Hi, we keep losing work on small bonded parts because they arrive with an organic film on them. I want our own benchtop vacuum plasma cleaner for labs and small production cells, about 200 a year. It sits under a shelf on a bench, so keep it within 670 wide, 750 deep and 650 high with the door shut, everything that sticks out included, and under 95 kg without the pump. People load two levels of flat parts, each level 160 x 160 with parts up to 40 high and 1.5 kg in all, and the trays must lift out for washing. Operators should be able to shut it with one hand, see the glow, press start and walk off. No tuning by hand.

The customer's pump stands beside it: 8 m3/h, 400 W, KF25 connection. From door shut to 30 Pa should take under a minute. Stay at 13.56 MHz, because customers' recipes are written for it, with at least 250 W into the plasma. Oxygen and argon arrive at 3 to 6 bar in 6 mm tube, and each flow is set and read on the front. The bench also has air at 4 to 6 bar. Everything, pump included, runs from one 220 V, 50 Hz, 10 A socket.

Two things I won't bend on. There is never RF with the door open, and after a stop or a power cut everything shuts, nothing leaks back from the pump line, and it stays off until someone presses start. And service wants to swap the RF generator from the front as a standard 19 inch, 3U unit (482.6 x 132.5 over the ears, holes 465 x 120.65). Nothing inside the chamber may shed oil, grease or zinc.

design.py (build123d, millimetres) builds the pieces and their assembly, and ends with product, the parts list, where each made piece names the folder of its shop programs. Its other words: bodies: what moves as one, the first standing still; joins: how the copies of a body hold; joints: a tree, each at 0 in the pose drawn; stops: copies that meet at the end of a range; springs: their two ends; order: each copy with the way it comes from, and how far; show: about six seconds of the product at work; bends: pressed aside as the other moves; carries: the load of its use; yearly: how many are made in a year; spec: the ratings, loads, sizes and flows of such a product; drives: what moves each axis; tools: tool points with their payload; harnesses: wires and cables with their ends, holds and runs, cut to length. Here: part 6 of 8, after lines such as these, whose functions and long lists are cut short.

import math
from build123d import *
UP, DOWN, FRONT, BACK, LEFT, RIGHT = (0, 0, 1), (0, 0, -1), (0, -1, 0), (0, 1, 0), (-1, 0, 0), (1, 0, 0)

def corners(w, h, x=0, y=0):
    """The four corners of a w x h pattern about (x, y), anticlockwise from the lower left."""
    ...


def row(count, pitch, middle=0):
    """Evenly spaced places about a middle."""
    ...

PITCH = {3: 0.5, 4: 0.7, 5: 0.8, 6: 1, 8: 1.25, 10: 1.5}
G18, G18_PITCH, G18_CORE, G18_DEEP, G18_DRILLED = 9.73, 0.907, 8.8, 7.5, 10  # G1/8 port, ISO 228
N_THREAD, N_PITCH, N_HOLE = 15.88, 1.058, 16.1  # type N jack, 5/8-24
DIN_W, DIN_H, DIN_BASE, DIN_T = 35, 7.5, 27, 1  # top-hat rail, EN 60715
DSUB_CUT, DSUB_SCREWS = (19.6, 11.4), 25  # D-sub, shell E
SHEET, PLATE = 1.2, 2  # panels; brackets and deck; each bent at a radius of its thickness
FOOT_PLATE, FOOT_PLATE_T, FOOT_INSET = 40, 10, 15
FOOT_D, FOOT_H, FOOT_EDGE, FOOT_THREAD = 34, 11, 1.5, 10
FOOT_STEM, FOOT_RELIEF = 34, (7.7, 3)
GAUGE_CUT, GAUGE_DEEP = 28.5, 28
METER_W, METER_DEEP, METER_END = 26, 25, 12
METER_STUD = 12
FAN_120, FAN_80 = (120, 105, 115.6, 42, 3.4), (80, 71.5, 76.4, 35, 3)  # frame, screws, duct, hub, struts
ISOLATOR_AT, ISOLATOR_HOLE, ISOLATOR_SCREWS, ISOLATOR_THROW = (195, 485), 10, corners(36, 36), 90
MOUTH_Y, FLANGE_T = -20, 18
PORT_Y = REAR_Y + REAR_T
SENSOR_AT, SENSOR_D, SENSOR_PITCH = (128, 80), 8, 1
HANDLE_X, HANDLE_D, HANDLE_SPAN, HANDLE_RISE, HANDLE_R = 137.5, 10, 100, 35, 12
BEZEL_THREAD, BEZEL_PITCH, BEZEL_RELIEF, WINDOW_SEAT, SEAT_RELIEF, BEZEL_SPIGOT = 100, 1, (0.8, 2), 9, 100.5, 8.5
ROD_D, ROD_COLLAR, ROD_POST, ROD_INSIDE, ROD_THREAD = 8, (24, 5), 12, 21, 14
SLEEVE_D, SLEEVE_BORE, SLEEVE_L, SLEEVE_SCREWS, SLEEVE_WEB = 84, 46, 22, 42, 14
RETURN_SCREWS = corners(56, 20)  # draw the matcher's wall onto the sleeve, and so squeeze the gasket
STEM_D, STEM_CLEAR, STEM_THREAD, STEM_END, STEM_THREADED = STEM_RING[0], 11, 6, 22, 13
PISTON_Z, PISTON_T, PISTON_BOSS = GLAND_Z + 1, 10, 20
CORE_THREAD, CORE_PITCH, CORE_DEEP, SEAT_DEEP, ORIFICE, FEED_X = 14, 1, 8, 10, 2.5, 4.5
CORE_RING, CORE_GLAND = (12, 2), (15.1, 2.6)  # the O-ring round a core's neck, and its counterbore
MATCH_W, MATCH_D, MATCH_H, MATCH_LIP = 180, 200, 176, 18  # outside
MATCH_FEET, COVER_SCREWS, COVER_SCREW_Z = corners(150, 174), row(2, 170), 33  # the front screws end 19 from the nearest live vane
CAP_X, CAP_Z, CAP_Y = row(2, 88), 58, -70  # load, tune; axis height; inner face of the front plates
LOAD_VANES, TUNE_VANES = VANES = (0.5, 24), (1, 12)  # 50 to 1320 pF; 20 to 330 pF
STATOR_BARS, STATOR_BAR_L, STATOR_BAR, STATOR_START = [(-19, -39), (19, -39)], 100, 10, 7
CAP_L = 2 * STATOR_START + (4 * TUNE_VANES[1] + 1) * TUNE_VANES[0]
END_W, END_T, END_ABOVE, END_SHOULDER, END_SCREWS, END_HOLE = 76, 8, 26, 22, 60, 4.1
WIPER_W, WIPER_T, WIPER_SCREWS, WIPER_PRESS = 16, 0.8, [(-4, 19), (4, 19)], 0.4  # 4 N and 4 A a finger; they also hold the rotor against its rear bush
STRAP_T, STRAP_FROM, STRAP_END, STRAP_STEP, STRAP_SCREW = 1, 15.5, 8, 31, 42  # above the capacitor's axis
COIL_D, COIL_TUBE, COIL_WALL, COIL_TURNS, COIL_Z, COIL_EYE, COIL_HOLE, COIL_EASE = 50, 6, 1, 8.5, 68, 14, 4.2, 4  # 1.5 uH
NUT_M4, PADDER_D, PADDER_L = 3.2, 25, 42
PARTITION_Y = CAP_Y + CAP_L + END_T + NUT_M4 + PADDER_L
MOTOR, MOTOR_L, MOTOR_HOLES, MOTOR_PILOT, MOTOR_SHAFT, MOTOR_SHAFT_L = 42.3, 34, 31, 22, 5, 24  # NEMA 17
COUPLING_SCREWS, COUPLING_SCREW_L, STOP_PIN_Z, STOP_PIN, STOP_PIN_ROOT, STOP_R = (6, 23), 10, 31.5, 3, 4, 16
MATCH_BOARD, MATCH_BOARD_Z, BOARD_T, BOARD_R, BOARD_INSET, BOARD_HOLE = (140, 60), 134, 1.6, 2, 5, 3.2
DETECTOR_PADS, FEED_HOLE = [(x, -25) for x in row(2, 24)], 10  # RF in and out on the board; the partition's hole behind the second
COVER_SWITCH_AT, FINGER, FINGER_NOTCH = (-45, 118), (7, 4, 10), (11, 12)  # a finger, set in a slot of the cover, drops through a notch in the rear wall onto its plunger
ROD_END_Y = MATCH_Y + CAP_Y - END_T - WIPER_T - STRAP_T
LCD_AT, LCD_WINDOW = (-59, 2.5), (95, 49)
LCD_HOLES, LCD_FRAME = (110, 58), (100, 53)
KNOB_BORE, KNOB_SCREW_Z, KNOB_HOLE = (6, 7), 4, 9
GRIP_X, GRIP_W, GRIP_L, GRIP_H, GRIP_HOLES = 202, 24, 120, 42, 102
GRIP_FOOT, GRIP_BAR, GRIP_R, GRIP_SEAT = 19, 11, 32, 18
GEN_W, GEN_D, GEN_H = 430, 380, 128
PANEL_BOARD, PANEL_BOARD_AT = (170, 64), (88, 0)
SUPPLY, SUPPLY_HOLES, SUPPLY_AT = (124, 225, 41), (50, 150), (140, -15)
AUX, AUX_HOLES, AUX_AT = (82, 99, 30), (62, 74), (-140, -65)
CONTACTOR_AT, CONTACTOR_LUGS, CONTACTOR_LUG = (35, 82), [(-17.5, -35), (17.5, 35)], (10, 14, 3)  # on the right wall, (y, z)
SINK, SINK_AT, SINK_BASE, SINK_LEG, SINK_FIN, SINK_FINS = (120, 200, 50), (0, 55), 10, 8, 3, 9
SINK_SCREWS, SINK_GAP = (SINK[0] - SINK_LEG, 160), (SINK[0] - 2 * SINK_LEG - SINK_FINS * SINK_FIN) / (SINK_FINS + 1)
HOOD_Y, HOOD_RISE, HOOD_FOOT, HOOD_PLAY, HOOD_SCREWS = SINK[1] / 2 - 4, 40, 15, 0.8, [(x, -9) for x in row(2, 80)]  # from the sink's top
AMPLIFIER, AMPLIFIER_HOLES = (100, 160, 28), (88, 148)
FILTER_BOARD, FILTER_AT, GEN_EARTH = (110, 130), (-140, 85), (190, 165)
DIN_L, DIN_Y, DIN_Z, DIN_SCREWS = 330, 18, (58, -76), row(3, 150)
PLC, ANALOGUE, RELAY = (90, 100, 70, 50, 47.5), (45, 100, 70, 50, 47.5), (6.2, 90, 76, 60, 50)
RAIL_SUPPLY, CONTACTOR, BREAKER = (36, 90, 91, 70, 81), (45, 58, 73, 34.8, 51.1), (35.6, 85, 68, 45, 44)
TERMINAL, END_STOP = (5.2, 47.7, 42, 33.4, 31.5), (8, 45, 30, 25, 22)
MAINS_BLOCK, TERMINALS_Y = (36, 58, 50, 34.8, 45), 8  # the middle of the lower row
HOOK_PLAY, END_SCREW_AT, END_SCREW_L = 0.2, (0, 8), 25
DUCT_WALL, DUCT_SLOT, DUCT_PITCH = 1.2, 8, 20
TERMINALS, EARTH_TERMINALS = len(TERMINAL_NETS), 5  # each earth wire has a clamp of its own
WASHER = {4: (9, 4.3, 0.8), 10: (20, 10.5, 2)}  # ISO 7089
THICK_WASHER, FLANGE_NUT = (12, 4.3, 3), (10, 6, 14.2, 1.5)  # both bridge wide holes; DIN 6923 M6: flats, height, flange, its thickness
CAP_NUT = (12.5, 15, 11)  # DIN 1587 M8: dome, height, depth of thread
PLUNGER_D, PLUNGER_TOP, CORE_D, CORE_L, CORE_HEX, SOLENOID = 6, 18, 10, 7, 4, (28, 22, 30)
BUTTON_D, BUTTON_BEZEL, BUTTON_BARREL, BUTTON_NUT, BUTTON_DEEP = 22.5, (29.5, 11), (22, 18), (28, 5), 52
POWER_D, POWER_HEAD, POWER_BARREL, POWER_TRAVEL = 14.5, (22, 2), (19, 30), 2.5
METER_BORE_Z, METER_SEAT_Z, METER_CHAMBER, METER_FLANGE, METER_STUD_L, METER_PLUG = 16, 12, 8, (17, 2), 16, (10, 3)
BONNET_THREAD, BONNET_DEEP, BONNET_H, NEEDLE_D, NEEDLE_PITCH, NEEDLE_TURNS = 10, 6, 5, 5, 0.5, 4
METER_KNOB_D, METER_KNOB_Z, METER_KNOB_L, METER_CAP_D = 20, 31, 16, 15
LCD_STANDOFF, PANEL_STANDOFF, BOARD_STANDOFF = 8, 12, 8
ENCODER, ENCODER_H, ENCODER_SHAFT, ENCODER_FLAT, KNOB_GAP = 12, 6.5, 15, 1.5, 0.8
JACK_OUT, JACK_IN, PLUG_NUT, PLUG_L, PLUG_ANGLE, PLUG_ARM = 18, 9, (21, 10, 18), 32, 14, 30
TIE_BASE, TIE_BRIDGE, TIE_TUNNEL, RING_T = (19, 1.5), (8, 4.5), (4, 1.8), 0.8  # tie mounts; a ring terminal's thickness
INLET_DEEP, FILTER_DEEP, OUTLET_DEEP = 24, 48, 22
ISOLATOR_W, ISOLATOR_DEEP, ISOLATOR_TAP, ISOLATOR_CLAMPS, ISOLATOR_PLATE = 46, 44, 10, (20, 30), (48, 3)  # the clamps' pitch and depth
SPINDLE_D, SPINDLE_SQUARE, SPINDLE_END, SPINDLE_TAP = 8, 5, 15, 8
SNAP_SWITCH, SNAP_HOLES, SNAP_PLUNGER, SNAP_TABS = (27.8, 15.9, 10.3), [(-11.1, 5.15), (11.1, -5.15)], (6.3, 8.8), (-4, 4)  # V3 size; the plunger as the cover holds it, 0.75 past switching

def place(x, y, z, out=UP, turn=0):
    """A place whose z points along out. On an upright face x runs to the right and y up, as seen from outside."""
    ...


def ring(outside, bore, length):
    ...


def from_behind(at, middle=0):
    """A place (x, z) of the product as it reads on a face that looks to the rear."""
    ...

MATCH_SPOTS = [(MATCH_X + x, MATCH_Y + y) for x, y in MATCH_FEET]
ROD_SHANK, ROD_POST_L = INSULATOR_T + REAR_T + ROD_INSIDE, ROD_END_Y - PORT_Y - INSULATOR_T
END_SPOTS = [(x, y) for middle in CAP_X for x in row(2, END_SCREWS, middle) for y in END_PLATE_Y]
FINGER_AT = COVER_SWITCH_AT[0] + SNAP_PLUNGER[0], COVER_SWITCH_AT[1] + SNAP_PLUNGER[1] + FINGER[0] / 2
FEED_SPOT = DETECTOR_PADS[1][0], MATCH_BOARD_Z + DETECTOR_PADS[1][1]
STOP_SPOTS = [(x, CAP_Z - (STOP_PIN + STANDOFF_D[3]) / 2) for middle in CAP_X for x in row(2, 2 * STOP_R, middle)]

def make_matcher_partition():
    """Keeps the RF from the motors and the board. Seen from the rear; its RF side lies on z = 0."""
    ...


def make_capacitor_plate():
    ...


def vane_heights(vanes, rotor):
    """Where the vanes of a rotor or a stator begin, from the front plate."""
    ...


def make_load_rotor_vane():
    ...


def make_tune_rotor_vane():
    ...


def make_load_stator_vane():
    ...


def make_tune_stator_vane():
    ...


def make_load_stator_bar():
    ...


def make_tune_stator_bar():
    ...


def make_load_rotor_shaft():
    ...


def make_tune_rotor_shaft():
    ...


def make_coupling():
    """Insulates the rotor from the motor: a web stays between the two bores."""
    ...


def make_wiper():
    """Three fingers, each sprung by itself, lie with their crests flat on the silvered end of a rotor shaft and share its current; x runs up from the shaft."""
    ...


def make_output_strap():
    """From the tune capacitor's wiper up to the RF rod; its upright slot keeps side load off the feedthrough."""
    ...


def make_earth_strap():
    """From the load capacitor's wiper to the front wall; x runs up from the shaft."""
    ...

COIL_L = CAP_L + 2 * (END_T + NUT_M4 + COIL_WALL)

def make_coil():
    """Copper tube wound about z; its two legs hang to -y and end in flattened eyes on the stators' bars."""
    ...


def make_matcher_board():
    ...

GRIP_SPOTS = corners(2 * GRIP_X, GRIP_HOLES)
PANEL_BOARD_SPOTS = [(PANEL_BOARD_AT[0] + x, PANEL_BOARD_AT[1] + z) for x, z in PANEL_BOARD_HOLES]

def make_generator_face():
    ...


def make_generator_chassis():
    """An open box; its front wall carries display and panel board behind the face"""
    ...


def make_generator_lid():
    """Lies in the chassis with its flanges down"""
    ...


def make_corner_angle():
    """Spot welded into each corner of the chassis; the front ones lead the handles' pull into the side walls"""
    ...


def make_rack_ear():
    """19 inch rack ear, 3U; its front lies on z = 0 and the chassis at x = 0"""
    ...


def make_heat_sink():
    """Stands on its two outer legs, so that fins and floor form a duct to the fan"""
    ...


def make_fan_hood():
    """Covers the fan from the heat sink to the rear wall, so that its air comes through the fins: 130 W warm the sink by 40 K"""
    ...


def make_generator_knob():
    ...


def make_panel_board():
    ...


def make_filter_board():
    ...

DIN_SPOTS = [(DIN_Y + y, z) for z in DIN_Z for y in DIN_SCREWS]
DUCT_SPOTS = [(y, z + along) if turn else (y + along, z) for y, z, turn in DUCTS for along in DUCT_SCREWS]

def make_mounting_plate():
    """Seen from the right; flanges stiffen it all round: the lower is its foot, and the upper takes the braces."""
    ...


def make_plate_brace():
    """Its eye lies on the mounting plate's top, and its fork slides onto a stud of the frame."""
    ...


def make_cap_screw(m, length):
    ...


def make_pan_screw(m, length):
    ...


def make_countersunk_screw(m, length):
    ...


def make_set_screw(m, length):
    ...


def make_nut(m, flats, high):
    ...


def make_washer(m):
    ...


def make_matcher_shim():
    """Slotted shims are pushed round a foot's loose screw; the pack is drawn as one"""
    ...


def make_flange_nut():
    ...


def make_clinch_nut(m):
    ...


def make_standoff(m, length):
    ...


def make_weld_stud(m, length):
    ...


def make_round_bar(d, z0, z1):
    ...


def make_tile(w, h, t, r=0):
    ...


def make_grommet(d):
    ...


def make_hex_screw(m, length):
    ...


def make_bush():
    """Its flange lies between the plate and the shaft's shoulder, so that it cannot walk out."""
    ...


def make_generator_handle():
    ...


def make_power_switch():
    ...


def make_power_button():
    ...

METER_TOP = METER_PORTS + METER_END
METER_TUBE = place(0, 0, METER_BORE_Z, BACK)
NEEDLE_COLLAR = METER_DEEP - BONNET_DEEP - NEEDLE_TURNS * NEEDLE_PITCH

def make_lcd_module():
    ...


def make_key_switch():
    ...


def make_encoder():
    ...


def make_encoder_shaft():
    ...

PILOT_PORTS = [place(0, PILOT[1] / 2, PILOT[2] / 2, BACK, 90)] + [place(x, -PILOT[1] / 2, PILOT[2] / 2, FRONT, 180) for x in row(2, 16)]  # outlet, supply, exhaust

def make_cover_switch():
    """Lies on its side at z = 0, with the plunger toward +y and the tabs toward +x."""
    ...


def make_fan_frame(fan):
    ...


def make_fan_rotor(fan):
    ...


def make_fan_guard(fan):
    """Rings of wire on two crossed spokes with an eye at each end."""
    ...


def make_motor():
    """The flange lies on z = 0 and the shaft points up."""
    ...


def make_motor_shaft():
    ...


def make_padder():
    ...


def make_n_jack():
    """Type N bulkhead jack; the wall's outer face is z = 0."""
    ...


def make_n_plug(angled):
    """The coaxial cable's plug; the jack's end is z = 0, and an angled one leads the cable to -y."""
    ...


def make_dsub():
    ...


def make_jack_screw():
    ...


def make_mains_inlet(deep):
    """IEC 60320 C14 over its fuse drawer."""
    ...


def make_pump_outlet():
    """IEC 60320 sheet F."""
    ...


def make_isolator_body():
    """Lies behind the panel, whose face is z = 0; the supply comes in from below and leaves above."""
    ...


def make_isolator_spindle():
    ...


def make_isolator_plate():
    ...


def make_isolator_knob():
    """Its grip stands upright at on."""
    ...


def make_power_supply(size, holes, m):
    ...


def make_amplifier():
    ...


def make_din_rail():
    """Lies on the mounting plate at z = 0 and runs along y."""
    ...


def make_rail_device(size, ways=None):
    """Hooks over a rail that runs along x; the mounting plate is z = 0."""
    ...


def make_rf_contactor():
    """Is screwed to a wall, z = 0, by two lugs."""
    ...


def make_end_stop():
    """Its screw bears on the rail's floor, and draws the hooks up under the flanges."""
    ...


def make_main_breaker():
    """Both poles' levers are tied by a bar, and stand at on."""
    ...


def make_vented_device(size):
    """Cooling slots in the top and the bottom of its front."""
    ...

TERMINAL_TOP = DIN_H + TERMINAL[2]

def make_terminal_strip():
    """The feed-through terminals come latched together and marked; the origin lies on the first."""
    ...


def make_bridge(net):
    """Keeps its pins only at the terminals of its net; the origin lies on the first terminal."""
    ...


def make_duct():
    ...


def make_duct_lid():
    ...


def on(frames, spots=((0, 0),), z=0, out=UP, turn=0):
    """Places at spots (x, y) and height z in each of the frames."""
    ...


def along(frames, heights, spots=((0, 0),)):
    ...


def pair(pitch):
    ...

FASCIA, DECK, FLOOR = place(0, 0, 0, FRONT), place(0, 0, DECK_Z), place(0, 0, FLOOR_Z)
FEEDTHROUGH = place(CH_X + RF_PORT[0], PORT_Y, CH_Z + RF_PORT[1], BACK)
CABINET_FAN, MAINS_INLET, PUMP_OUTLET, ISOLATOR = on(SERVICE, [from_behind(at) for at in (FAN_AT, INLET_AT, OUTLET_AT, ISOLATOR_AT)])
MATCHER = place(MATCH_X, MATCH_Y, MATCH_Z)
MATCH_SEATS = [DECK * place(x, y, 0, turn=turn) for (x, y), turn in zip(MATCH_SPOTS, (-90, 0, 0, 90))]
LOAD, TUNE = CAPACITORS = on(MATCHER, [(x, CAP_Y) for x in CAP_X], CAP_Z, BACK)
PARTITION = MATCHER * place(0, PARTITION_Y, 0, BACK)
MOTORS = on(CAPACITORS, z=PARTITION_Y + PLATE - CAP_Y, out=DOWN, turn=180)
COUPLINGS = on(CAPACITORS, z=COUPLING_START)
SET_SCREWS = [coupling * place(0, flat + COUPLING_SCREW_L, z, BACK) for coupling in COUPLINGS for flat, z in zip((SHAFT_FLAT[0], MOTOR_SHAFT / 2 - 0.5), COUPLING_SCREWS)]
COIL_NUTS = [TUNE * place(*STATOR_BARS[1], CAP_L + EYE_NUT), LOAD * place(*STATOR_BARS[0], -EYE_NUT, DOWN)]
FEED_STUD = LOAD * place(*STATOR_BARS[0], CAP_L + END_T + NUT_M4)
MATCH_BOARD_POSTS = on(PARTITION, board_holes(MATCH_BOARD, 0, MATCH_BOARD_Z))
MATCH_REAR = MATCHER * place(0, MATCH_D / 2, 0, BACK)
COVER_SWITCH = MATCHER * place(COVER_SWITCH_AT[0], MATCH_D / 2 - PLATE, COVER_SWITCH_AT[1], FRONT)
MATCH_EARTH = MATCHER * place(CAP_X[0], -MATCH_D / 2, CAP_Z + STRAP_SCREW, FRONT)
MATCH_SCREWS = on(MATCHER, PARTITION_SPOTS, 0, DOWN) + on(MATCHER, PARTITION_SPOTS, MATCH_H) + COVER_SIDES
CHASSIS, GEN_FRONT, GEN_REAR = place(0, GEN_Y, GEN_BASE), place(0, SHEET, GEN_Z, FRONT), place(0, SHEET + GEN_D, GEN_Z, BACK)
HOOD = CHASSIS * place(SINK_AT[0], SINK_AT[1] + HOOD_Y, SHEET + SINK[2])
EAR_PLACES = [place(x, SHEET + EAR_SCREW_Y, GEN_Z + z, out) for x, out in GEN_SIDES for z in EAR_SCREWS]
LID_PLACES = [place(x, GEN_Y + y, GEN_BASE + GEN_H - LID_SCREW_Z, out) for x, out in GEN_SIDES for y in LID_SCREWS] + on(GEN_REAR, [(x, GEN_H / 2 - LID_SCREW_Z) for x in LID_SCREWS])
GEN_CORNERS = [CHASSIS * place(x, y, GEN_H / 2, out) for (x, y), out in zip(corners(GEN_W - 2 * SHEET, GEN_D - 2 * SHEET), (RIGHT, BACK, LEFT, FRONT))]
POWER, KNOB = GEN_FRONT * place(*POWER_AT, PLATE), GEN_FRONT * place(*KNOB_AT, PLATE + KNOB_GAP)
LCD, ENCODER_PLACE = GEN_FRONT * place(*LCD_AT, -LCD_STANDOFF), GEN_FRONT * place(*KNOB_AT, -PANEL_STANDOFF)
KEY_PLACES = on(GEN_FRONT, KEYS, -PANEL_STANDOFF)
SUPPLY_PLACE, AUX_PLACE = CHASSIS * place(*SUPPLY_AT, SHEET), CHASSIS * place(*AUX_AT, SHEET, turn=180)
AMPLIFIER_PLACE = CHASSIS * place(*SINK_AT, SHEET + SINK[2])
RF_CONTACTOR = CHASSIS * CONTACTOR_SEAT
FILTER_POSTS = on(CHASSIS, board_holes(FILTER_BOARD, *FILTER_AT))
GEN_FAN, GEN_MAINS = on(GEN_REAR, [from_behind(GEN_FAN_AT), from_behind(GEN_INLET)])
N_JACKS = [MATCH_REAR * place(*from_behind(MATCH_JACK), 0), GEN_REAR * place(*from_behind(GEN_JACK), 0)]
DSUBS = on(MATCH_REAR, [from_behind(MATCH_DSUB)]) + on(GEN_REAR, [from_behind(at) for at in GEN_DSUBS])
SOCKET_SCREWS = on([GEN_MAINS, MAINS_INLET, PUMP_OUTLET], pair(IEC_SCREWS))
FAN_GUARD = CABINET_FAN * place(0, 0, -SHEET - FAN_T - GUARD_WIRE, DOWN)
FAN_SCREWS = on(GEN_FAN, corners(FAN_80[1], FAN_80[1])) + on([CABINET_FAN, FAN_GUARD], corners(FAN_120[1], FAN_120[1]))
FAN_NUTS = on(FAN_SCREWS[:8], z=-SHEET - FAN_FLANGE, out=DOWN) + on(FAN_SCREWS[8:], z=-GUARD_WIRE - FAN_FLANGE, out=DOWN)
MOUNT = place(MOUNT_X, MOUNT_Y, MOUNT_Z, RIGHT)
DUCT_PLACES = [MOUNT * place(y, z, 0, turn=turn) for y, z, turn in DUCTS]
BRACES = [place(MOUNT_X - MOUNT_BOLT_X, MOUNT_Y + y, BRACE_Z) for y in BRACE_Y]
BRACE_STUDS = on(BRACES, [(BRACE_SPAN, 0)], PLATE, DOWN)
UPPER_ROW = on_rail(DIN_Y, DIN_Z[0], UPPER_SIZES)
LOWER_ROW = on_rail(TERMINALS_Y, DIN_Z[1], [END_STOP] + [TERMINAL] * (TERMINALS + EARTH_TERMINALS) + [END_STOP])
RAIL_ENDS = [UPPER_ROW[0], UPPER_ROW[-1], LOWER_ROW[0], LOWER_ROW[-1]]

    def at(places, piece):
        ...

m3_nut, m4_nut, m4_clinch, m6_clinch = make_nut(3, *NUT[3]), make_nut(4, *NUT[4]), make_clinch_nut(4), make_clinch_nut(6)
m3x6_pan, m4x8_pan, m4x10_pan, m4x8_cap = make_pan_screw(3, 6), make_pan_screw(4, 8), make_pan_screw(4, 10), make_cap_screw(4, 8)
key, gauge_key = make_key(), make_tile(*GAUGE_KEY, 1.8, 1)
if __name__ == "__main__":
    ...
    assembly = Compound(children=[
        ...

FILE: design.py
        PARTITION * place(0, MATCH_H / 2, 0) * make_matcher_partition(),  # Matcher partition-1
        *at(MATCH_SCREWS, make_pan_screw(4, 8)),  # Matcher screw
        *at(on(MATCH_SCREWS, z=-2 * PLATE, out=DOWN) + [MATCH_EARTH], m4_clinch),  # Matcher nut
        *at(on(DECK, MATCH_SPOTS, -PLATE, DOWN), m4_clinch),  # Matcher foot nut
        *at(MATCH_SEATS, make_matcher_shim()),  # Matcher shim
        *at(on(MATCHER, MATCH_FEET, PLATE), ring(*THICK_WASHER)),  # Matcher foot washer
        *at(on(MATCHER, MATCH_FEET, PLATE + THICK_WASHER[2]), make_cap_screw(4, 20)),  # Matcher foot screw
        *at(on(FEEDTHROUGH, RETURN_SCREWS, SLEEVE_L + PLATE), make_washer(4)),  # Return washer
        *at(on(FEEDTHROUGH, RETURN_SCREWS, SLEEVE_L + PLATE + WASHER[4][2]), make_hex_screw(4, 8)),  # Return screw
        *at(along(CAPACITORS, [-END_T, CAP_L]), make_capacitor_plate()),  # Capacitor plate
        *at(on(MATCHER, END_SPOTS, 0, DOWN), m4x10_pan),  # Capacitor screw
        *at([frame * place(0, 0, z, out) for frame in CAPACITORS for z, out in ((0, UP), (CAP_L, DOWN))], make_bush()),  # Rotor bush
        *at(on(LOAD, STATOR_BARS), make_load_stator_bar()),  # Load stator bar
        *at(on(TUNE, STATOR_BARS), make_tune_stator_bar()),  # Tune stator bar
        *at(along(CAPACITORS, [-END_T - NUT_M4, CAP_L + END_T], STATOR_BARS), m4_nut),  # Stator nut
        *at(along([LOAD], vane_heights(LOAD_VANES, False)), make_load_stator_vane()),  # Load stator vane
        *at(along([TUNE], vane_heights(TUNE_VANES, False)), make_tune_stator_vane()),  # Tune stator vane
        LOAD * make_load_rotor_shaft(),  # Load rotor shaft-1
        TUNE * make_tune_rotor_shaft(),  # Tune rotor shaft-1
        *at(along([LOAD], vane_heights(LOAD_VANES, True)), make_load_rotor_vane()),  # Load rotor vane
        *at(along([TUNE], vane_heights(TUNE_VANES, True)), make_tune_rotor_vane()),  # Tune rotor vane
        *at(COUPLINGS, make_coupling()),  # Coupling
        *at(SET_SCREWS, make_set_screw(4, COUPLING_SCREW_L)),  # Coupling screw
        *at(on(COUPLINGS, [(0, STOP_PIN_ROOT)], STOP_PIN_Z, BACK), ring(STOP_PIN, 2, 16)),  # Stop pin
        *at(on(PARTITION, [from_behind(spot) for spot in STOP_SPOTS], PLATE, DOWN), make_standoff(3, 12)),  # Stop post
        *at(MOTORS, make_motor()),  # Tuning motor
        *at(MOTORS, make_motor_shaft()),  # Tuning motor shaft
        *at(on(MOTORS, corners(MOTOR_HOLES, MOTOR_HOLES), PLATE), make_cap_screw(3, 6)),  # Motor screw
        *at(on(CAPACITORS, z=-END_T - WIPER_T, turn=90), make_wiper()),  # Wiper
        *at(on(CAPACITORS, WIPER_SCREWS, -END_T - WIPER_T - STRAP_T, DOWN), make_cap_screw(3, 8)),  # Wiper screw
        TUNE * place(0, 0, -END_T - WIPER_T - STRAP_T) * make_output_strap(),  # Output strap-1
        FEEDTHROUGH * place(0, 0, ROD_END_Y + STRAP_T - PORT_Y) * make_cap_screw(5, 10),  # Output screw-1
        LOAD * place(0, 0, -END_T - WIPER_T, DOWN, -90) * make_earth_strap(),  # Earth strap-1
        MATCH_EARTH * place(0, 0, -PLATE - STRAP_T, DOWN) * m4x8_cap,  # Earth strap screw-1
        MATCHER * place(0, CAP_Y + (CAP_L - COIL_L) / 2, CAP_Z + COIL_Z, BACK) * make_coil(),  # Coil-1
        *at(COIL_NUTS, m4_nut),  # Coil nut
        FEED_STUD * place(0, 0, RING_T) * m4_nut,  # Feed nut-1
        LOAD * place(*STATOR_BARS[1], CAP_L + END_T + NUT_M4) * make_padder(),  # Padding capacitor-1
        LOAD * place(*STATOR_BARS[1], PARTITION_Y + PLATE - CAP_Y) * m4x8_cap,  # Padder screw-1
        PARTITION * place(*FEED_SPOT, PLATE) * make_grommet(FEED_HOLE),  # Feed grommet-1
        PARTITION * place(0, MATCH_BOARD_Z, BOARD_STANDOFF) * make_matcher_board(),  # Matcher board-1
        COVER_SWITCH * make_cover_switch(),  # Cover switch-1
        *at(on(COVER_SWITCH, SNAP_HOLES, -PLATE), make_round_bar(3, 0, 16)),  # Cover switch stud
        *at(on(COVER_SWITCH, SNAP_HOLES, SNAP_SWITCH[2]), m3_nut),  # Cover switch nut
        MATCH_REAR * place(*from_behind(FINGER_AT), 0, DOWN) * ring(*FINGER),  # Cover finger-1
        MATCH_REAR * place(*from_behind(FINGER_AT), PLATE) * m4x8_pan,  # Finger screw-1
        # ---- Generator
        GEN_FRONT * make_generator_face(),  # Generator face-1
        *at(on(GEN_FRONT, pair(2 * GRIP_X), PLATE), make_generator_handle()),  # Generator handle
        *at(on(GEN_FRONT, GRIP_SPOTS, PLATE + GRIP_SEAT), make_cap_screw(6, 30)),  # Generator handle screw
        *at(on(GEN_FRONT, GRIP_SPOTS, -SHEET, DOWN), m6_clinch),  # Generator handle nut
        CHASSIS * make_generator_chassis(),  # Generator chassis-1
        *at(GEN_CORNERS, make_corner_angle()),  # Corner angle
        CHASSIS * place(0, 0, GEN_H, DOWN) * make_generator_lid(),  # Generator lid-1
        *at(LID_PLACES, m3x6_pan),  # Lid screw
        *at(on(LID_PLACES, z=-2 * SHEET, out=DOWN), make_clinch_nut(3)),  # Lid nut
        *at([GEN_FRONT * place(x, 0, 0, turn=180 * (x < 0)) for x in row(2, GEN_W)], make_rack_ear()),  # Rack ear
        *at(on(EAR_PLACES, z=PLATE), m4x8_pan),  # Ear screw
        *at(on(EAR_PLACES, z=-SHEET, out=DOWN), m4_clinch),  # Ear nut
        POWER * make_power_switch(),  # Power switch-1
        POWER * make_power_button(),  # Power button-1
        POWER * place(0, 0, -PLATE, DOWN) * make_nut(POWER_BARREL[0], 22, 3),  # Power switch nut-1
        LCD * make_lcd_module(),  # LCD module-1
        LCD * place(0, 0, LCD_STANDOFF - 1) * make_tile(LCD_WINDOW[0] - 0.6, LCD_WINDOW[1] - 0.6, 2, 1),  # LCD glass-1
        GEN_FRONT * place(*PANEL_BOARD_AT, -PANEL_STANDOFF - BOARD_T) * make_panel_board(),  # Panel board-1
        *at(on(GEN_FRONT, PANEL_BOARD_SPOTS, 0, DOWN), make_standoff(3, PANEL_STANDOFF)),  # Panel board standoff
        *at(on(GEN_FRONT, PANEL_BOARD_SPOTS, -PANEL_STANDOFF - BOARD_T, DOWN), m3x6_pan),  # Panel board screw
        ENCODER_PLACE * make_encoder(),  # Encoder-1
        ENCODER_PLACE * make_encoder_shaft(),  # Encoder shaft-1
        KNOB * make_generator_knob(),  # Generator knob-1
        KNOB * place(0, -ENCODER_FLAT - 10, KNOB_SCREW_Z, FRONT) * make_set_screw(3, 10),  # Knob screw-1
        *at(KEY_PLACES, make_key_switch()),  # Key switch
        KEY_PLACES[0] * key,  # RF on key-1
        KEY_PLACES[1] * key,  # RF off key-1
        *at(KEY_PLACES[2:], key),  # Key
        SUPPLY_PLACE * make_power_supply(SUPPLY, SUPPLY_HOLES, 4),  # Amplifier supply-1
        RF_CONTACTOR * make_rf_contactor(),  # RF contactor-1
        *at(on(RF_CONTACTOR, CONTACTOR_LUGS, CONTACTOR_LUG[2]), m4x8_cap),  # Contactor screw
        *at(on(RF_CONTACTOR, CONTACTOR_LUGS, -SHEET, DOWN), m4_clinch),  # Contactor nut
        *at(on(CHASSIS, corners(*SUPPLY_HOLES, *SUPPLY_AT), 0, DOWN), make_pan_screw(4, 5)),  # Supply screw
        AUX_PLACE * make_power_supply(AUX, AUX_HOLES, 3),  # Auxiliary supply-1
        *at(on(CHASSIS, corners(*AUX_HOLES, *AUX_AT), 0, DOWN), make_pan_screw(3, 4)),  # Auxiliary screw
        CHASSIS * place(*SINK_AT, SHEET) * make_heat_sink(),  # Heat sink-1
        *at(on(CHASSIS, corners(*SINK_SCREWS, *SINK_AT), 0, DOWN), m4x8_pan),  # Heat sink screw
        HOOD * make_fan_hood(),  # Fan hood-1
        *at(on(HOOD, HOOD_SCREWS, SHEET), make_pan_screw(4, 6)),  # Hood screw
        AMPLIFIER_PLACE * make_amplifier(),  # RF amplifier-1
        *at(on(AMPLIFIER_PLACE, corners(*AMPLIFIER_HOLES), 6), make_cap_screw(4, 12)),  # Amplifier screw
        CHASSIS * place(*FILTER_AT, BOARD_STANDOFF) * make_filter_board(),  # Filter board-1
        *at(MATCH_BOARD_POSTS + FILTER_POSTS + on(LCD, corners(*LCD_HOLES), LCD_STANDOFF, DOWN), make_standoff(3, BOARD_STANDOFF)),  # Board standoff
        *at(on(MATCH_BOARD_POSTS + FILTER_POSTS, z=BOARD_STANDOFF + BOARD_T) + on(LCD, corners(*LCD_HOLES), -BOARD_T, DOWN), m3x6_pan),  # Board screw
        # ---- Fans and sockets
        GEN_FAN * place(0, 0, -SHEET, DOWN) * make_fan_frame(FAN_80),  # Generator fan-1
        GEN_FAN * place(0, 0, -SHEET, DOWN) * make_fan_rotor(FAN_80),  # Generator fan rotor-1
        CABINET_FAN * place(0, 0, -SHEET, DOWN) * make_fan_frame(FAN_120),  # Cabinet fan-1
        CABINET_FAN * place(0, 0, -SHEET, DOWN) * make_fan_rotor(FAN_120),  # Cabinet fan rotor-1
        FAN_GUARD * place(0, 0, 0, DOWN) * make_fan_guard(FAN_120),  # Fan guard-1
        *at(FAN_SCREWS, m4x10_pan),  # Fan screw
        *at(FAN_NUTS, m4_nut),  # Fan nut
        GEN_MAINS * make_mains_inlet(INLET_DEEP),  # Generator inlet-1
        MAINS_INLET * make_mains_inlet(FILTER_DEEP),  # Mains inlet-1
        PUMP_OUTLET * make_pump_outlet(),  # Pump outlet-1
        ISOLATOR * make_isolator_body(),  # Isolator body-1
        ISOLATOR * make_isolator_spindle(),  # Isolator spindle-1
        ISOLATOR * make_isolator_plate(),  # Isolator plate-1
        *at(on(ISOLATOR, ISOLATOR_SCREWS, ISOLATOR_PLATE[1]), make_pan_screw(4, 12)),  # Isolator screw
        ISOLATOR * make_isolator_knob(),  # Isolator knob-1
        ISOLATOR * place(0, 0, SPINDLE_END + PLATE) * make_pan_screw(3, 8),  # Isolator knob screw-1
        *at(on(SOCKET_SCREWS, z=3), make_countersunk_screw(3, 10)),  # Socket screw
        *at(on(SOCKET_SCREWS, z=-SHEET, out=DOWN), m3_nut),  # Socket nut
        *at(N_JACKS, make_n_jack()),  # N jack
        *at([jack * place(0, 0, -wall, DOWN) for jack, wall in zip(N_JACKS, (PLATE, SHEET))], make_nut(N_THREAD, 19, 3)),  # N jack nut
        N_JACKS[0] * place(0, 0, JACK_OUT) * make_n_plug(True),  # Angled N plug-1
        N_JACKS[1] * place(0, 0, JACK_OUT) * make_n_plug(False),  # Straight N plug-1
        *at(DSUBS, make_dsub()),  # D-sub socket
        *at(on(DSUBS, pair(DSUB_SCREWS), 1), make_jack_screw()),  # D-sub screw
        *at([p for socket, wall in zip(DSUBS, (PLATE, SHEET, SHEET)) for p in on(socket, pair(DSUB_SCREWS), -wall, DOWN, 30)], m3_nut),  # D-sub nut
        # ---- Mounting plate
        MOUNT * make_mounting_plate(),  # Mounting plate-1
        *at(on(MOUNT, DIN_SPOTS + DUCT_SPOTS, -PLATE, DOWN), m4_clinch),  # Plate nut
        *at(BRACES, make_plate_brace()),  # Plate brace
        *at(on(BRACES, z=PLATE), make_cap_screw(6, 12)),  # Brace screw
        *at(on(BRACES, z=-PLATE, out=DOWN), m6_clinch),  # Plate top nut

        *at(BRACE_STUDS, make_weld_stud(6, 12)),  # Brace stud
        *at(on(BRACE_STUDS, z=PLATE), make_flange_nut()),  # Brace nut
        *at(on(MOUNT, [(DIN_Y, z) for z in DIN_Z], turn=90), make_din_rail()),  # DIN rail
        *at(on(MOUNT, DIN_SPOTS, DIN_T), make_pan_screw(4, 6)),  # Rail screw
        *at(DUCT_PLACES, make_duct()),  # Duct
        *at(DUCT_PLACES, make_duct_lid()),  # Duct lid
        *at(on(MOUNT, DUCT_SPOTS, DUCT_WALL), make_pan_screw(4, 6)),  # Duct screw
        *at(on(RAIL_ENDS, z=HOOK_PLAY), make_end_stop()),  # End stop
        *at(on(RAIL_ENDS, [END_SCREW_AT], DIN_T + END_SCREW_L), make_pan_screw(3, END_SCREW_L)),  # End stop screw
        UPPER_ROW[1] * make_vented_device(PLC),  # PLC-1
        UPPER_ROW[2] * make_vented_device(ANALOGUE),  # Analogue module-1
        *at(UPPER_ROW[3:5], make_rail_device(RELAY)),  # Interlock relay
        UPPER_ROW[5] * make_rail_device(RELAY),  # Hold relay-1
        UPPER_ROW[6] * make_vented_device(RAIL_SUPPLY),  # Control supply-1
        UPPER_ROW[7] * make_rail_device(CONTACTOR),  # Pump contactor-1
        UPPER_ROW[8] * make_rail_device(MAINS_BLOCK),  # Mains block-1
        UPPER_ROW[9] * make_main_breaker(),  # Main breaker-1
        LOWER_ROW[1] * make_terminal_strip(),  # Terminal strip-1
        LOWER_ROW[1] * place(0, 0, TERMINAL_TOP) * make_bridge("+24V"),  # Plus bridge-1
        LOWER_ROW[1] * place(0, 0, TERMINAL_TOP) * make_bridge("GND"),  # Minus bridge-1
        *at(LOWER_ROW[TERMINALS + 1:-1], make_rail_device(TERMINAL)),  # Earth terminal
    ])


# ================================================================ Product

def made(material, finish, *names, **more):
    return {name: {"folder": name.lower().replace(" ", "_"), "material": material, "finish": finish, **more} for name in names}


def standard(size, *names, **more):
    return {name: {"bought": size, **more} for name in names}


def unit(title, *parts):
    """The parts of a bought unit, each (name, material, finish, grams, its threads ...)."""
    return {name: {"bought": title, "material": material, "finish": finish, "grams": grams, **({"threads": threads} if threads else {})} for name, material, finish, grams, *threads in parts}


def point(frame, x=0, y=0, z=0):
    return [round(v, 3) for v in (frame * Location((x, y, z))).position]


def heading(frame, way=UP):
    return [round(b - a, 3) for a, b in zip(point(frame), point(frame, *way))]


def male(d, pitch, z0, z1, at=(0, 0), frame=Location()):
    return {"male": True, "d": d, "pitch": pitch, "from": point(frame, *at, z0), "to": point(frame, *at, z1)}


def female(*sizes, **where):
    return {**male(*sizes, **where), "male": False}


def span(name, first, last):
    return [f"{name}-{k}" for k in range(first, last + 1)]


def share(name, count, k=0):
    """The copies that belong to the k-th of several like modules."""
    return span(name, k * count + 1, (k + 1) * count)


def first(*names, k=0):
    return [f"{name}-{k + 1}" for name in names]


def joined(how, host, *guests):
    return [[copy, host, how] for copies in guests for copy in ([copies] if isinstance(copies, str) else copies)]


def put(copies, way=None, travel=60):
    step = {"put": [copies] if isinstance(copies, str) else copies}
    return {**step, "from": list(way), "travel": travel} if way else step


def lead(copies, *moves):
    """A step of several straight moves (way, travel), from the place outward."""
    return {**put(copies), "path": [[travel * v for v in way] for way, travel in moves]}


def group(name, *steps):
    return {"group": name, "steps": list(steps)}


WHITE, SATIN, BARE, POLISHED, SILVERED, BLACK, GREY = "#e8e9f0 paint", "#e2e2e6 anodised aluminium", "aluminium", "stainless", "silver", "black plastic", "light grey plastic"
STEEL, TUBING, GALVANISED, VACUUM_STEEL = "steel DC01", "mild steel S235", "galvanised steel DX51D", "stainless steel 316L"
ALU_BAR, ALU_SHEET, PLATED = "aluminium 6061-T6", "aluminium 5052-H32", "brass, nickel plated"
A4 = {"material": "stainless steel 316", "finish": POLISHED}  # fasteners in vacuum, and where RF would heat magnetic steel
G18_STUD = male(G18, G18_PITCH, 0, -6)
BARREL_THREAD = male(BUTTON_BARREL[0], 1.5, 0, -14)

PIECES = {
    # ---- made
    **made(TUBING, WHITE, "Post", "Bottom rail", "Top rail", "Cross rail", "Side rail", "Hold down rail"),
    **made(TUBING, WHITE, "Foot plate", threads=[female(FOOT_THREAD, PITCH[10], 0, FOOT_PLATE_T)]),
    **made(STEEL, WHITE, "Gusset", "Rack strip", "Floor", "Deck", "Upper fascia", "Lower fascia", "Side panel", "Top panel", "Top stiffener", "Service panel", "Rear panel"),
    **made(GALVANISED, "zinc steel", "Generator runner", "Chamber bearer", "Pipe stay", "Mounting plate", "Plate brace", "Generator chassis", "Corner angle", "Generator lid", "Fan hood", "Rack ear"),
    **made("stainless steel 304", POLISHED, "Foot", threads=[male(FOOT_THREAD, PITCH[10], FOOT_H + FOOT_RELIEF[1], FOOT_H + FOOT_STEM)]),
    **made("rubber NBR", "black rubber", "Foot pad"),
    **made(VACUUM_STEEL, "#dadade satin stainless", "Chamber flange", threads=[female(SENSOR_D, SENSOR_PITCH, 0, -FLANGE_T, SENSOR_AT)]),
    **made(VACUUM_STEEL, POLISHED, "Chamber shell", "Chamber rear wall", "Chamber lug", "Pump stub", "Gauge stub", "Gas tube", "Baffle", "Pump pipe", "Pipe lug"),
    **made(VACUUM_STEEL, POLISHED, "Valve body", "Valve stub", "Valve bellows", "Valve bonnet", "Seat retainer"),
    **made(VACUUM_STEEL, POLISHED, "Valve poppet", threads=[male(STEM_THREAD, PITCH[6], PISTON_Z + STEM_END - STEM_THREADED, PISTON_Z + STEM_END)]),
    **made(ALU_BAR, "#55524c anodised aluminium", "Valve cylinder"),
    **made("stainless steel 304", POLISHED, "Valve yoke"),
    **made("spring steel", "blackened steel", "Valve spring", "Hinge bar spring"),
    **made("ceramic Al2O3", "white ceramic", "Outer insulator", "Inner insulator"),
    **made(ALU_BAR, BARE, "Gas tube holder", "Return sleeve", "Gas manifold"),
    **made("aluminium 6063-T6", BARE, "Heat sink"),
    **made(ALU_BAR, SATIN, "Hinge bar"),
    **made("stainless steel 304", POLISHED, "Bar guide"),
    **made(ALU_BAR, SATIN, "Door", threads=[female(BEZEL_THREAD, BEZEL_PITCH, 0, BEZEL_RELIEF[1] - WINDOW_SEAT)]),
    **made(ALU_BAR, SATIN, "Bezel", threads=[male(BEZEL_THREAD, BEZEL_PITCH, -BEZEL_RELIEF[1], -BEZEL_SPIGOT)]),
    **made(ALU_BAR, "#c4c4c8 anodised aluminium", "Generator knob"),
    **made(ALU_SHEET, BARE, "Tray", "Electrode", "RF bus", "Matcher case", "Matcher cover", "Matcher partition"),
    **made(ALU_SHEET, WHITE, "Generator face", "Service cover"),
    **made("copper", "nickel", "RF rod", threads=[male(ROD_D, PITCH[8], -ROD_SHANK, ROD_THREAD - ROD_SHANK)]),
    **made("copper", SILVERED, "Output strap", "Earth strap", "Coil"),
    **made("stainless spring steel 301", POLISHED, "Contact leaf", "Earth leaf", flexible=True),
    **made("phosphor bronze", SILVERED, "Wiper", flexible=True),
    **made("brass C360", SILVERED, "Load rotor shaft", "Tune rotor shaft"),
    **made("brass C360", "brass", "Load stator bar", "Tune stator bar", "Valve piston"),
    **made("brass C260", "brass", "Load rotor vane", "Tune rotor vane", "Load stator vane", "Tune stator vane"),
    **made("borosilicate glass 3.3", "clear", "Window"),
    **made("PTFE", "white plastic", "Window cushion", "Left slide", "Right slide", "Left double slide", "Right double slide", "Tray pusher", "Tray stop"),
    **made("PA6", "#e6e0cc plastic", "Door rest"),
    **made("acetal (POM)", "white plastic", "Coupling"),
    **made("G10 laminate", "#b9c48a plastic", "Capacitor plate"),
    **made("FR4", "green plastic", "Matcher board", "Panel board", "Filter board"),
    # ---- standard parts
    **standard("ISO4762 M3x6", "Motor screw", **A4),
    **standard("ISO4762 M3x8", "Wiper screw", **A4),
    **standard("ISO4762 M3x25", "Pilot screw"),
    **standard("ISO4762 M4x8", "Runner screw", "Earth strap screw", "Padder screw", "Contactor screw", **A4),
    **standard("ISO4762 M4x10", "Electrode screw", **A4),
    **standard("ISO4762 M4x12", "Amplifier screw"),
    **standard("ISO4762 M4x20", "Sleeve screw", **A4),
    **standard("ISO4762 M4x40", "Manifold screw"),
    **standard("ISO4762 M4x20", "Matcher foot screw", **A4),
    **standard("ISO4762 M4x70", "Valve screw"),
    **standard("ISO4762 M5x10", "Output screw", **A4),
    **standard("ISO4762 M5x20", "Door handle screw", **A4),
    **standard("ISO4762 M6x12", "Deck screw", "Stay screw", "Brace screw"),
    **standard("ISO4762 M6x16", "Lug screw"),
    **standard("ISO4762 M6x30", "Generator handle screw", "Bar stop screw", finish=POLISHED),
    **standard("ISO4017 M4x8", "Return screw", **A4),
    **standard("ISO7045 M3x4", "Auxiliary screw"),
    **standard("ISO7045 M3x6", "Lid screw", "Panel board screw", "Board screw"),
    **standard("ISO7045 M3x8", "Isolator knob screw"),
    **standard("ISO7045 M3x25", "End stop screw"),
    **standard("ISO7045 M4x5", "Supply screw"),
    **standard("ISO7045 M4x6", "Rail screw", "Duct screw", "Hood screw"),
    **standard("ISO7045 M4x8", "Matcher screw", "Finger screw", "Ear screw", "Heat sink screw"),
    **standard("ISO7045 M4x10", "Panel screw", "Service cover screw", "Capacitor screw", "Fan screw", finish=POLISHED),
    **standard("ISO7045 M4x12", "Isolator screw"),
    **standard("ISO7045 M5x12", "Rack screw", finish=POLISHED),
    **standard("ISO10642 M3x10", "Socket screw"),
    **standard("ISO10642 M4x12", "Rest screw", "Catch screw", finish=POLISHED),
    **standard("ISO10642 M5x16", "Hinge screw", finish=POLISHED),
    **standard("ISO4026 M3x10", "Knob screw"),
    **standard("ISO4026 M4x10", "Coupling screw", **A4),
    **standard("ISO4032 M3", "Socket nut", "D-sub nut", "Thermostat nut", "Cover switch nut"),
    **standard("ISO4032 M4", "Slide nut", "Holder nut", "Stator nut", "Coil nut", "Feed nut", "Fan nut", "Earth nut", **A4),
    **unit("serrated flange nut M6, DIN 6923, zinc plated", ("Brace nut", "steel", "zinc steel", 3.5, female(6, PITCH[6], 0, FLANGE_NUT[1]))),
    **unit("vented cap nut M8, DIN 1587, A4", ("Rod nut", "stainless steel 316", POLISHED, 9.5, female(ROD_D, PITCH[8], 0, CAP_NUT[2]))),
    **standard("ISO4035 M8x1", "Sensor nut"),
    **standard("ISO4035 M10", "Foot nut", finish=POLISHED),
    **standard("ISO4035 M12x1", "Flowmeter nut"),
    **standard("ISO4035 M14x1", "Union nut"),
    **standard("ISO7089 M4", "Holder washer", "Return washer", **A4),
    **unit("thick washer 4.3 x 12 x 3, A4", ("Matcher foot washer", "stainless steel 316", POLISHED, 2.4)),
    **unit("conical spring washer 4.3 x 9 x 1, DIN 6796, A4", ("Slide washer", "stainless steel 316", POLISHED, 0.4)),
    **unit("conical spring washer 8.4 x 18 x 2, DIN 6796, A4", ("Rod washer", "stainless steel 316", POLISHED, 3.2)),
    **standard("ISO7089 M10", "Stem washer", **A4),
    **standard("ISO7040 M6", "Piston nut"),
    **standard("CLINCH M3", "Pilot nut", "Lid nut"),
    **standard("CLINCH M4", "Floor nut", "Manifold nut", "Matcher nut", "Ear nut", "Plate nut", "Service cover nut", "Matcher foot nut", "Contactor nut"),
    **standard("CLINCH M6", "Deck nut", "Bearer nut", "Stay nut", "Generator handle nut", "Plate top nut"),
    **standard("STANDOFF M3x8", "Board standoff"),
    **standard("STANDOFF M3x12", "Panel board standoff", "Stop post"),
    **unit("pack of slotted shims 25 x 15, slot 5, stainless, leaves of 0.5, 1 and 2", ("Matcher shim", "stainless steel 304", POLISHED, 15)),
    **standard("STANDOFF M4x12", "Panel standoff"),
    **unit("round spacer 7 x 10, tapped M4 through", ("Cover finger", PLATED, "nickel", 2.4, female(4, PITCH[4], 0, FINGER[2]))),
    **standard("STANDOFF M5x10", "Rack standoff"),
    **standard("STUD M3x16", "Cover switch stud"),
    **standard("ORING 8x2.5", "Rod O-ring", material="rubber FKM"),
    **standard("ORING 25x2.5", "Insulator O-ring", material="rubber FKM"),
    **standard("ORING 66x3", "Window O-ring", material="rubber FKM"),
    **standard("ORING 25x3", "Seat O-ring", material="rubber FKM"),
    **standard("ORING 39x2", "Bonnet O-ring", material="rubber FKM"),
    **standard("ORING 12x2", "Core O-ring", material="rubber FKM"),
    **standard("ORING 10x2", "Stem O-ring", material="rubber NBR"),
    **standard("ORING 35x3", "Cylinder O-ring", material="rubber NBR"),
    **standard("circlip for a bore of 20, DIN 472, stainless", "Stem circlip", material="stainless spring steel 301", finish=POLISHED, grams=0.9, flexible=True),
    **unit("sealing washer M6, steel with a bonded nitrile lip", ("Piston washer", "steel", "zinc steel", 0.4)),
    **unit("PTFE-lined bush 10 x 12 x 12", ("Stem bush", "steel, lined with bronze and PTFE", "tin", 3.1)),
    **unit("PTFE-lined bush 16 x 18 x 15", ("Hinge bar bush", "steel, lined with bronze and PTFE", "tin", 6)),
    **unit("neodymium pot magnet 20 x 6, countersunk M4, 88 N, to 80 C", ("Door magnet", "steel and NdFeB", "nickel", 13)),
    **unit("steel keeper disc 20 x 3, countersunk M4, nickel plated", ("Magnet keeper", "steel", "nickel", 6.6)),
    **unit("knitted Monel RF contact strip 2.4 x 2.4 x 156, self-adhesive", ("Door contact strip", "nickel alloy Monel", "nickel", 1.5)),
    **unit("coiled spring pin 3 x 16, ISO 8750, stainless", ("Stop pin", "stainless steel 301", POLISHED, 0.5)),
    **unit("hollow O-ring 259 x 6, bore 4, vented on its outer side, silicone 40 Shore A", ("Door seal", "silicone", "black rubber", 15)),
    **unit("vented socket cap screw M4 x 6, A4", *[(name, "stainless steel 316", POLISHED, 1.6, male(4, PITCH[4], 0, -6)) for name in ("Baffle screw", "Leaf screw")]),
    **unit("vented socket cap screw M4 x 12, A4", ("Pusher screw", "stainless steel 316", POLISHED, 2.1, male(4, PITCH[4], 0, -12))),
    **unit("vented socket cap screw M4 x 8, A4", ("Retainer screw", "stainless steel 316", POLISHED, 1.8, male(4, PITCH[4], 0, -8))),
    **unit("weld stud M4 x 16, ISO 13918 PT, stainless A4", ("Holder stud", "stainless steel 316", POLISHED, 1.6, male(4, PITCH[4], 2, 16))),
    **unit("weld stud M4 x 10, ISO 13918 PT, stainless A4", *[(name, "stainless steel 316", POLISHED, 1.1, male(4, PITCH[4], 2, 10)) for name in ("Slide stud", "Chamber earth stud")]),
    **unit("weld stud M3 x 6, ISO 13918 PT, stainless A4", ("Thermostat stud", "stainless steel 316", POLISHED, 0.4, male(3, PITCH[3], 1.5, 6))),
    **unit("weld stud M4 x 12, ISO 13918 PT, aluminium AlMg3", ("Face earth stud", ALU_SHEET, BARE, 0.45, male(4, PITCH[4], 2, 12))),
    **unit("plain weld pin 5 x 14, aluminium AlMg3", ("Tray pin", ALU_SHEET, BARE, 0.8)),
    **unit("weld stud M4 x 12, ISO 13918 PT, steel 4.8, copper plated", ("Earth stud", "steel", "copper", 1.3, male(4, PITCH[4], 2, 12))),
    **unit("weld stud M6 x 12, ISO 13918 PT, steel 4.8, copper plated", ("Brace stud", "steel", "copper", 2.8, male(6, PITCH[6], 2, 12))),
    **unit("angled weld tab 6.3 x 0.8, steel, copper plated", ("Earth tab", "steel", "copper", 1.6)),
    **unit("rubber grommet for a 30 mm hole, 30 x 24, 2 mm panel", ("Grommet", "rubber EPDM", "black rubber", 4.2)),
    **unit("rubber grommet for a 40 mm hole, 40 x 34, 2 mm panel", ("Large grommet", "rubber EPDM", "black rubber", 5.5)),
    **unit("silicone grommet for a 10 mm hole, 10 x 4, 2 mm panel", ("Feed grommet", "silicone", "black rubber", 1.2)),
    **unit("self-adhesive cable tie mount 19 x 19", ("Tie mount", "PA66", "white plastic", 0.8)),
    **unit("toothed lock washer 4.3, DIN 6798 A, zinc plated", ("Toothed washer", "spring steel", "zinc steel", 0.14)),
    **unit("wire finger guard 120 x 120", ("Fan guard", "steel", "chrome", 45)),
    **unit("flanged sintered bush 10 x 14 x 8, flange 18 x 2", ("Rotor bush", "sintered bronze", "bronze", 5.4)),
    **unit("spiral RF gasket ring 76 x 2.4, tinned beryllium copper", ("RF gasket", "beryllium copper", "tin", 1.5)),
    **unit("self-adhesive warning label 57 x 39", ("Warning label", "PET", "white plastic", 0.6)),
    # ---- hinges, handles and controls
    **unit("stainless butt hinge 40 x 40 x 5, countersunk M5", ("Hinge bar leaf", "stainless steel 316", POLISHED, 34), ("Hinge door leaf", "stainless steel 316", POLISHED, 30)),
    **unit("bow handle 10 x 100 x 40, chrome, M5", ("Door handle", "steel", "chrome", 95, *[female(5, PITCH[5], 0, 12, (0, y)) for y in row(2, HANDLE_SPAN)])),
    **unit("cast arch handle 120 x 24 x 42, counterbored M6", ("Generator handle", "aluminium", SATIN, 126)),
    **unit("touch panel 4.3 inch, 24 V 5 W, RS-485", ("Screen case", "ABS", "#a3a7b2 plastic", 210), ("Screen foil", "PET", "#757c88 plastic", 1), ("Screen mask", "ABS", "#303238 plastic", 3),
           ("Screen display", "glass", "#9a9a9a paint", 40), ("Screen lamp", "PC", "white plastic", 0.1)),
    **unit("panel screw clamp for a touch panel", ("Screen clamp", "steel", "zinc steel", 5)),
    **unit("digital vacuum switch 31 x 31, 0 to -101 kPa, 24 V, G1/8", ("Gauge case", "ABS", "#dcdcda plastic", 45, female(G18, G18_PITCH, -GAUGE_DEEP, G18_DEEP - GAUGE_DEEP)),
           ("Gauge display", "PC", "#5e5e5e plastic", 1), ("Gauge key", "ABS", "#b4b6b8 plastic", 0.1), ("Gauge set key", "ABS", "#84b0dc plastic", 0.1)),
    **unit("panel clip for a 31 x 31 pressure switch", ("Gauge clip", "PA6", BLACK, 5)),
    **unit("selector switch 22 mm, metal, 2 positions, maintained, 1 NO, 24 V 3 A", ("Selector head", "zinc", "chrome", 35, BARREL_THREAD), ("Selector handle", "PA6", BLACK, 7),
           ("Selector contacts", "PA66", "grey plastic", 19)),
    **unit("push button 22 mm, metal, momentary, flush, red, 1 NC, 24 V 3 A", ("Stop head", "zinc", "chrome", 35, BARREL_THREAD), ("Stop button", "PC", "#c8303a plastic", 2.5),
           ("Stop contacts", "PA66", "grey plastic", 19)),
    **unit("push button 22 mm, metal, momentary, flush, green, 2 NO, 24 V 3 A", ("Start head", "zinc", "chrome", 35, BARREL_THREAD), ("Start button", "PC", "#4fbc7c plastic", 2.5),
           ("Start contacts", "PA66", "grey plastic", 30)),
    **unit("ring nut M22 x 1.5", ("Button nut", "PA66", "grey plastic", 3, female(BUTTON_BARREL[0], 1.5, 0, BUTTON_NUT[1]))),
    **unit("panel flowmeter with needle valve, 50 to 500 sccm, 6 bar, 6 mm push-in", ("Float", "stainless steel 316", POLISHED, 0.14),
           ("Flowmeter body", "acrylic", "clear", 75, female(BONNET_THREAD, 0.75, METER_DEEP, METER_DEEP - BONNET_DEEP), female(6, 0.75, METER_TOP, METER_TOP - 6, frame=METER_TUBE)),
           ("Flowmeter port", PLATED, "nickel", 15, male(METER_STUD, 1, 0, -METER_STUD_L)), ("Flowmeter plug", PLATED, "nickel", 3.5, male(6, 0.75, 0, -6)),
           ("Needle bonnet", PLATED, "nickel", 9, male(BONNET_THREAD, 0.75, 0, -BONNET_DEEP), female(NEEDLE_D, NEEDLE_PITCH, -BONNET_DEEP, BONNET_H)),
           ("Needle", "stainless steel 316", POLISHED, 4.5, male(NEEDLE_D, NEEDLE_PITCH, NEEDLE_COLLAR, METER_KNOB_Z)), ("Needle knob", "ABS", "#55565c plastic", 5), ("Needle knob cap", "aluminium", "chrome", 0.5)),
    **unit("stainless push switch for a 19 mm hole, latching, 2-pole, 250 V 5 A", ("Power switch", "stainless steel 304", POLISHED, 18, male(POWER_BARREL[0], 1, 0, -14)), ("Power button", "stainless steel 304", POLISHED, 3),
           ("Power switch nut", PLATED, "nickel", 3, female(POWER_BARREL[0], 1, 0, 3))),
    **unit("graphic LCD module 192 x 96, 118 x 66, 5 V", ("LCD module", "FR4", "green plastic", 60), ("LCD glass", "glass", "#9aa383 paint", 22)),
    **unit("incremental encoder 12 x 12 for a board, 20 detents, D shaft 6 x 15", ("Encoder", "zinc steel", "zinc steel", 4), ("Encoder shaft", "aluminium", BARE, 1.05)),
    **unit("tactile switch 6 x 6, 1.6 N, with key cap 14 x 8", ("Key switch", "PA6", BLACK, 0.25), ("Key", "ABS", "#34363c plastic", 0.8), ("RF on key", "ABS", "#84d4a4 plastic", 0.8), ("RF off key", "ABS", "#e26064 plastic", 0.8)),
    # ---- vacuum, gas and air
    **unit("vacuum pipe fitting elbow KF25", ("Pump elbow", "stainless steel 304", POLISHED, 142)),
    **unit("KF25 centring ring, stainless, with FKM O-ring", ("KF25 ring", "stainless steel 304", POLISHED, 7.6), ("KF25 seal", "rubber FKM", "black rubber", 3.8)),
    **unit("KF16 centring ring, stainless, with FKM O-ring", ("KF16 ring", "stainless steel 304", POLISHED, 2.5), ("KF16 seal", "rubber FKM", "black rubber", 2.7)),
    **unit("hinged two-piece clamp for KF25, swing bolt and wing nut", ("KF25 clamp", "aluminium", BARE, 26), ("KF25 clamp bolt", "zinc steel", "zinc steel", 14)),
    **unit("hinged two-piece clamp for KF16, swing bolt and wing nut", ("KF16 clamp", "aluminium", BARE, 22), ("KF16 clamp bolt", "zinc steel", "zinc steel", 14)),
    **unit("vacuum gauge KF16, Pirani", ("Pirani port", "stainless steel 304", POLISHED, 37), ("Pirani head", "aluminium and plastics", "grey paint", 70)),
    **unit("cartridge solenoid valve operator 2/2, M14 x 1, 24 V 4 W with suppressor, shut by its spring, FKM tip", ("Solenoid core", "stainless steel 304", POLISHED, 30, male(CORE_THREAD, CORE_PITCH, -CORE_GLAND[1], -CORE_L)),
           ("Solenoid coil", "PA6 over copper", BLACK, 55), ("Solenoid plunger", "stainless steel 430", POLISHED, 6)),
    **unit("3/2 pilot solenoid valve G1/8, 24 V 3 W with suppressor, closed at rest", ("Pilot valve", "aluminium", BARE, 43, *[female(G18, G18_PITCH, 0, -G18_DEEP, frame=port) for port in PILOT_PORTS]),
           ("Pilot coil", "PA6 over copper", BLACK, 63)),
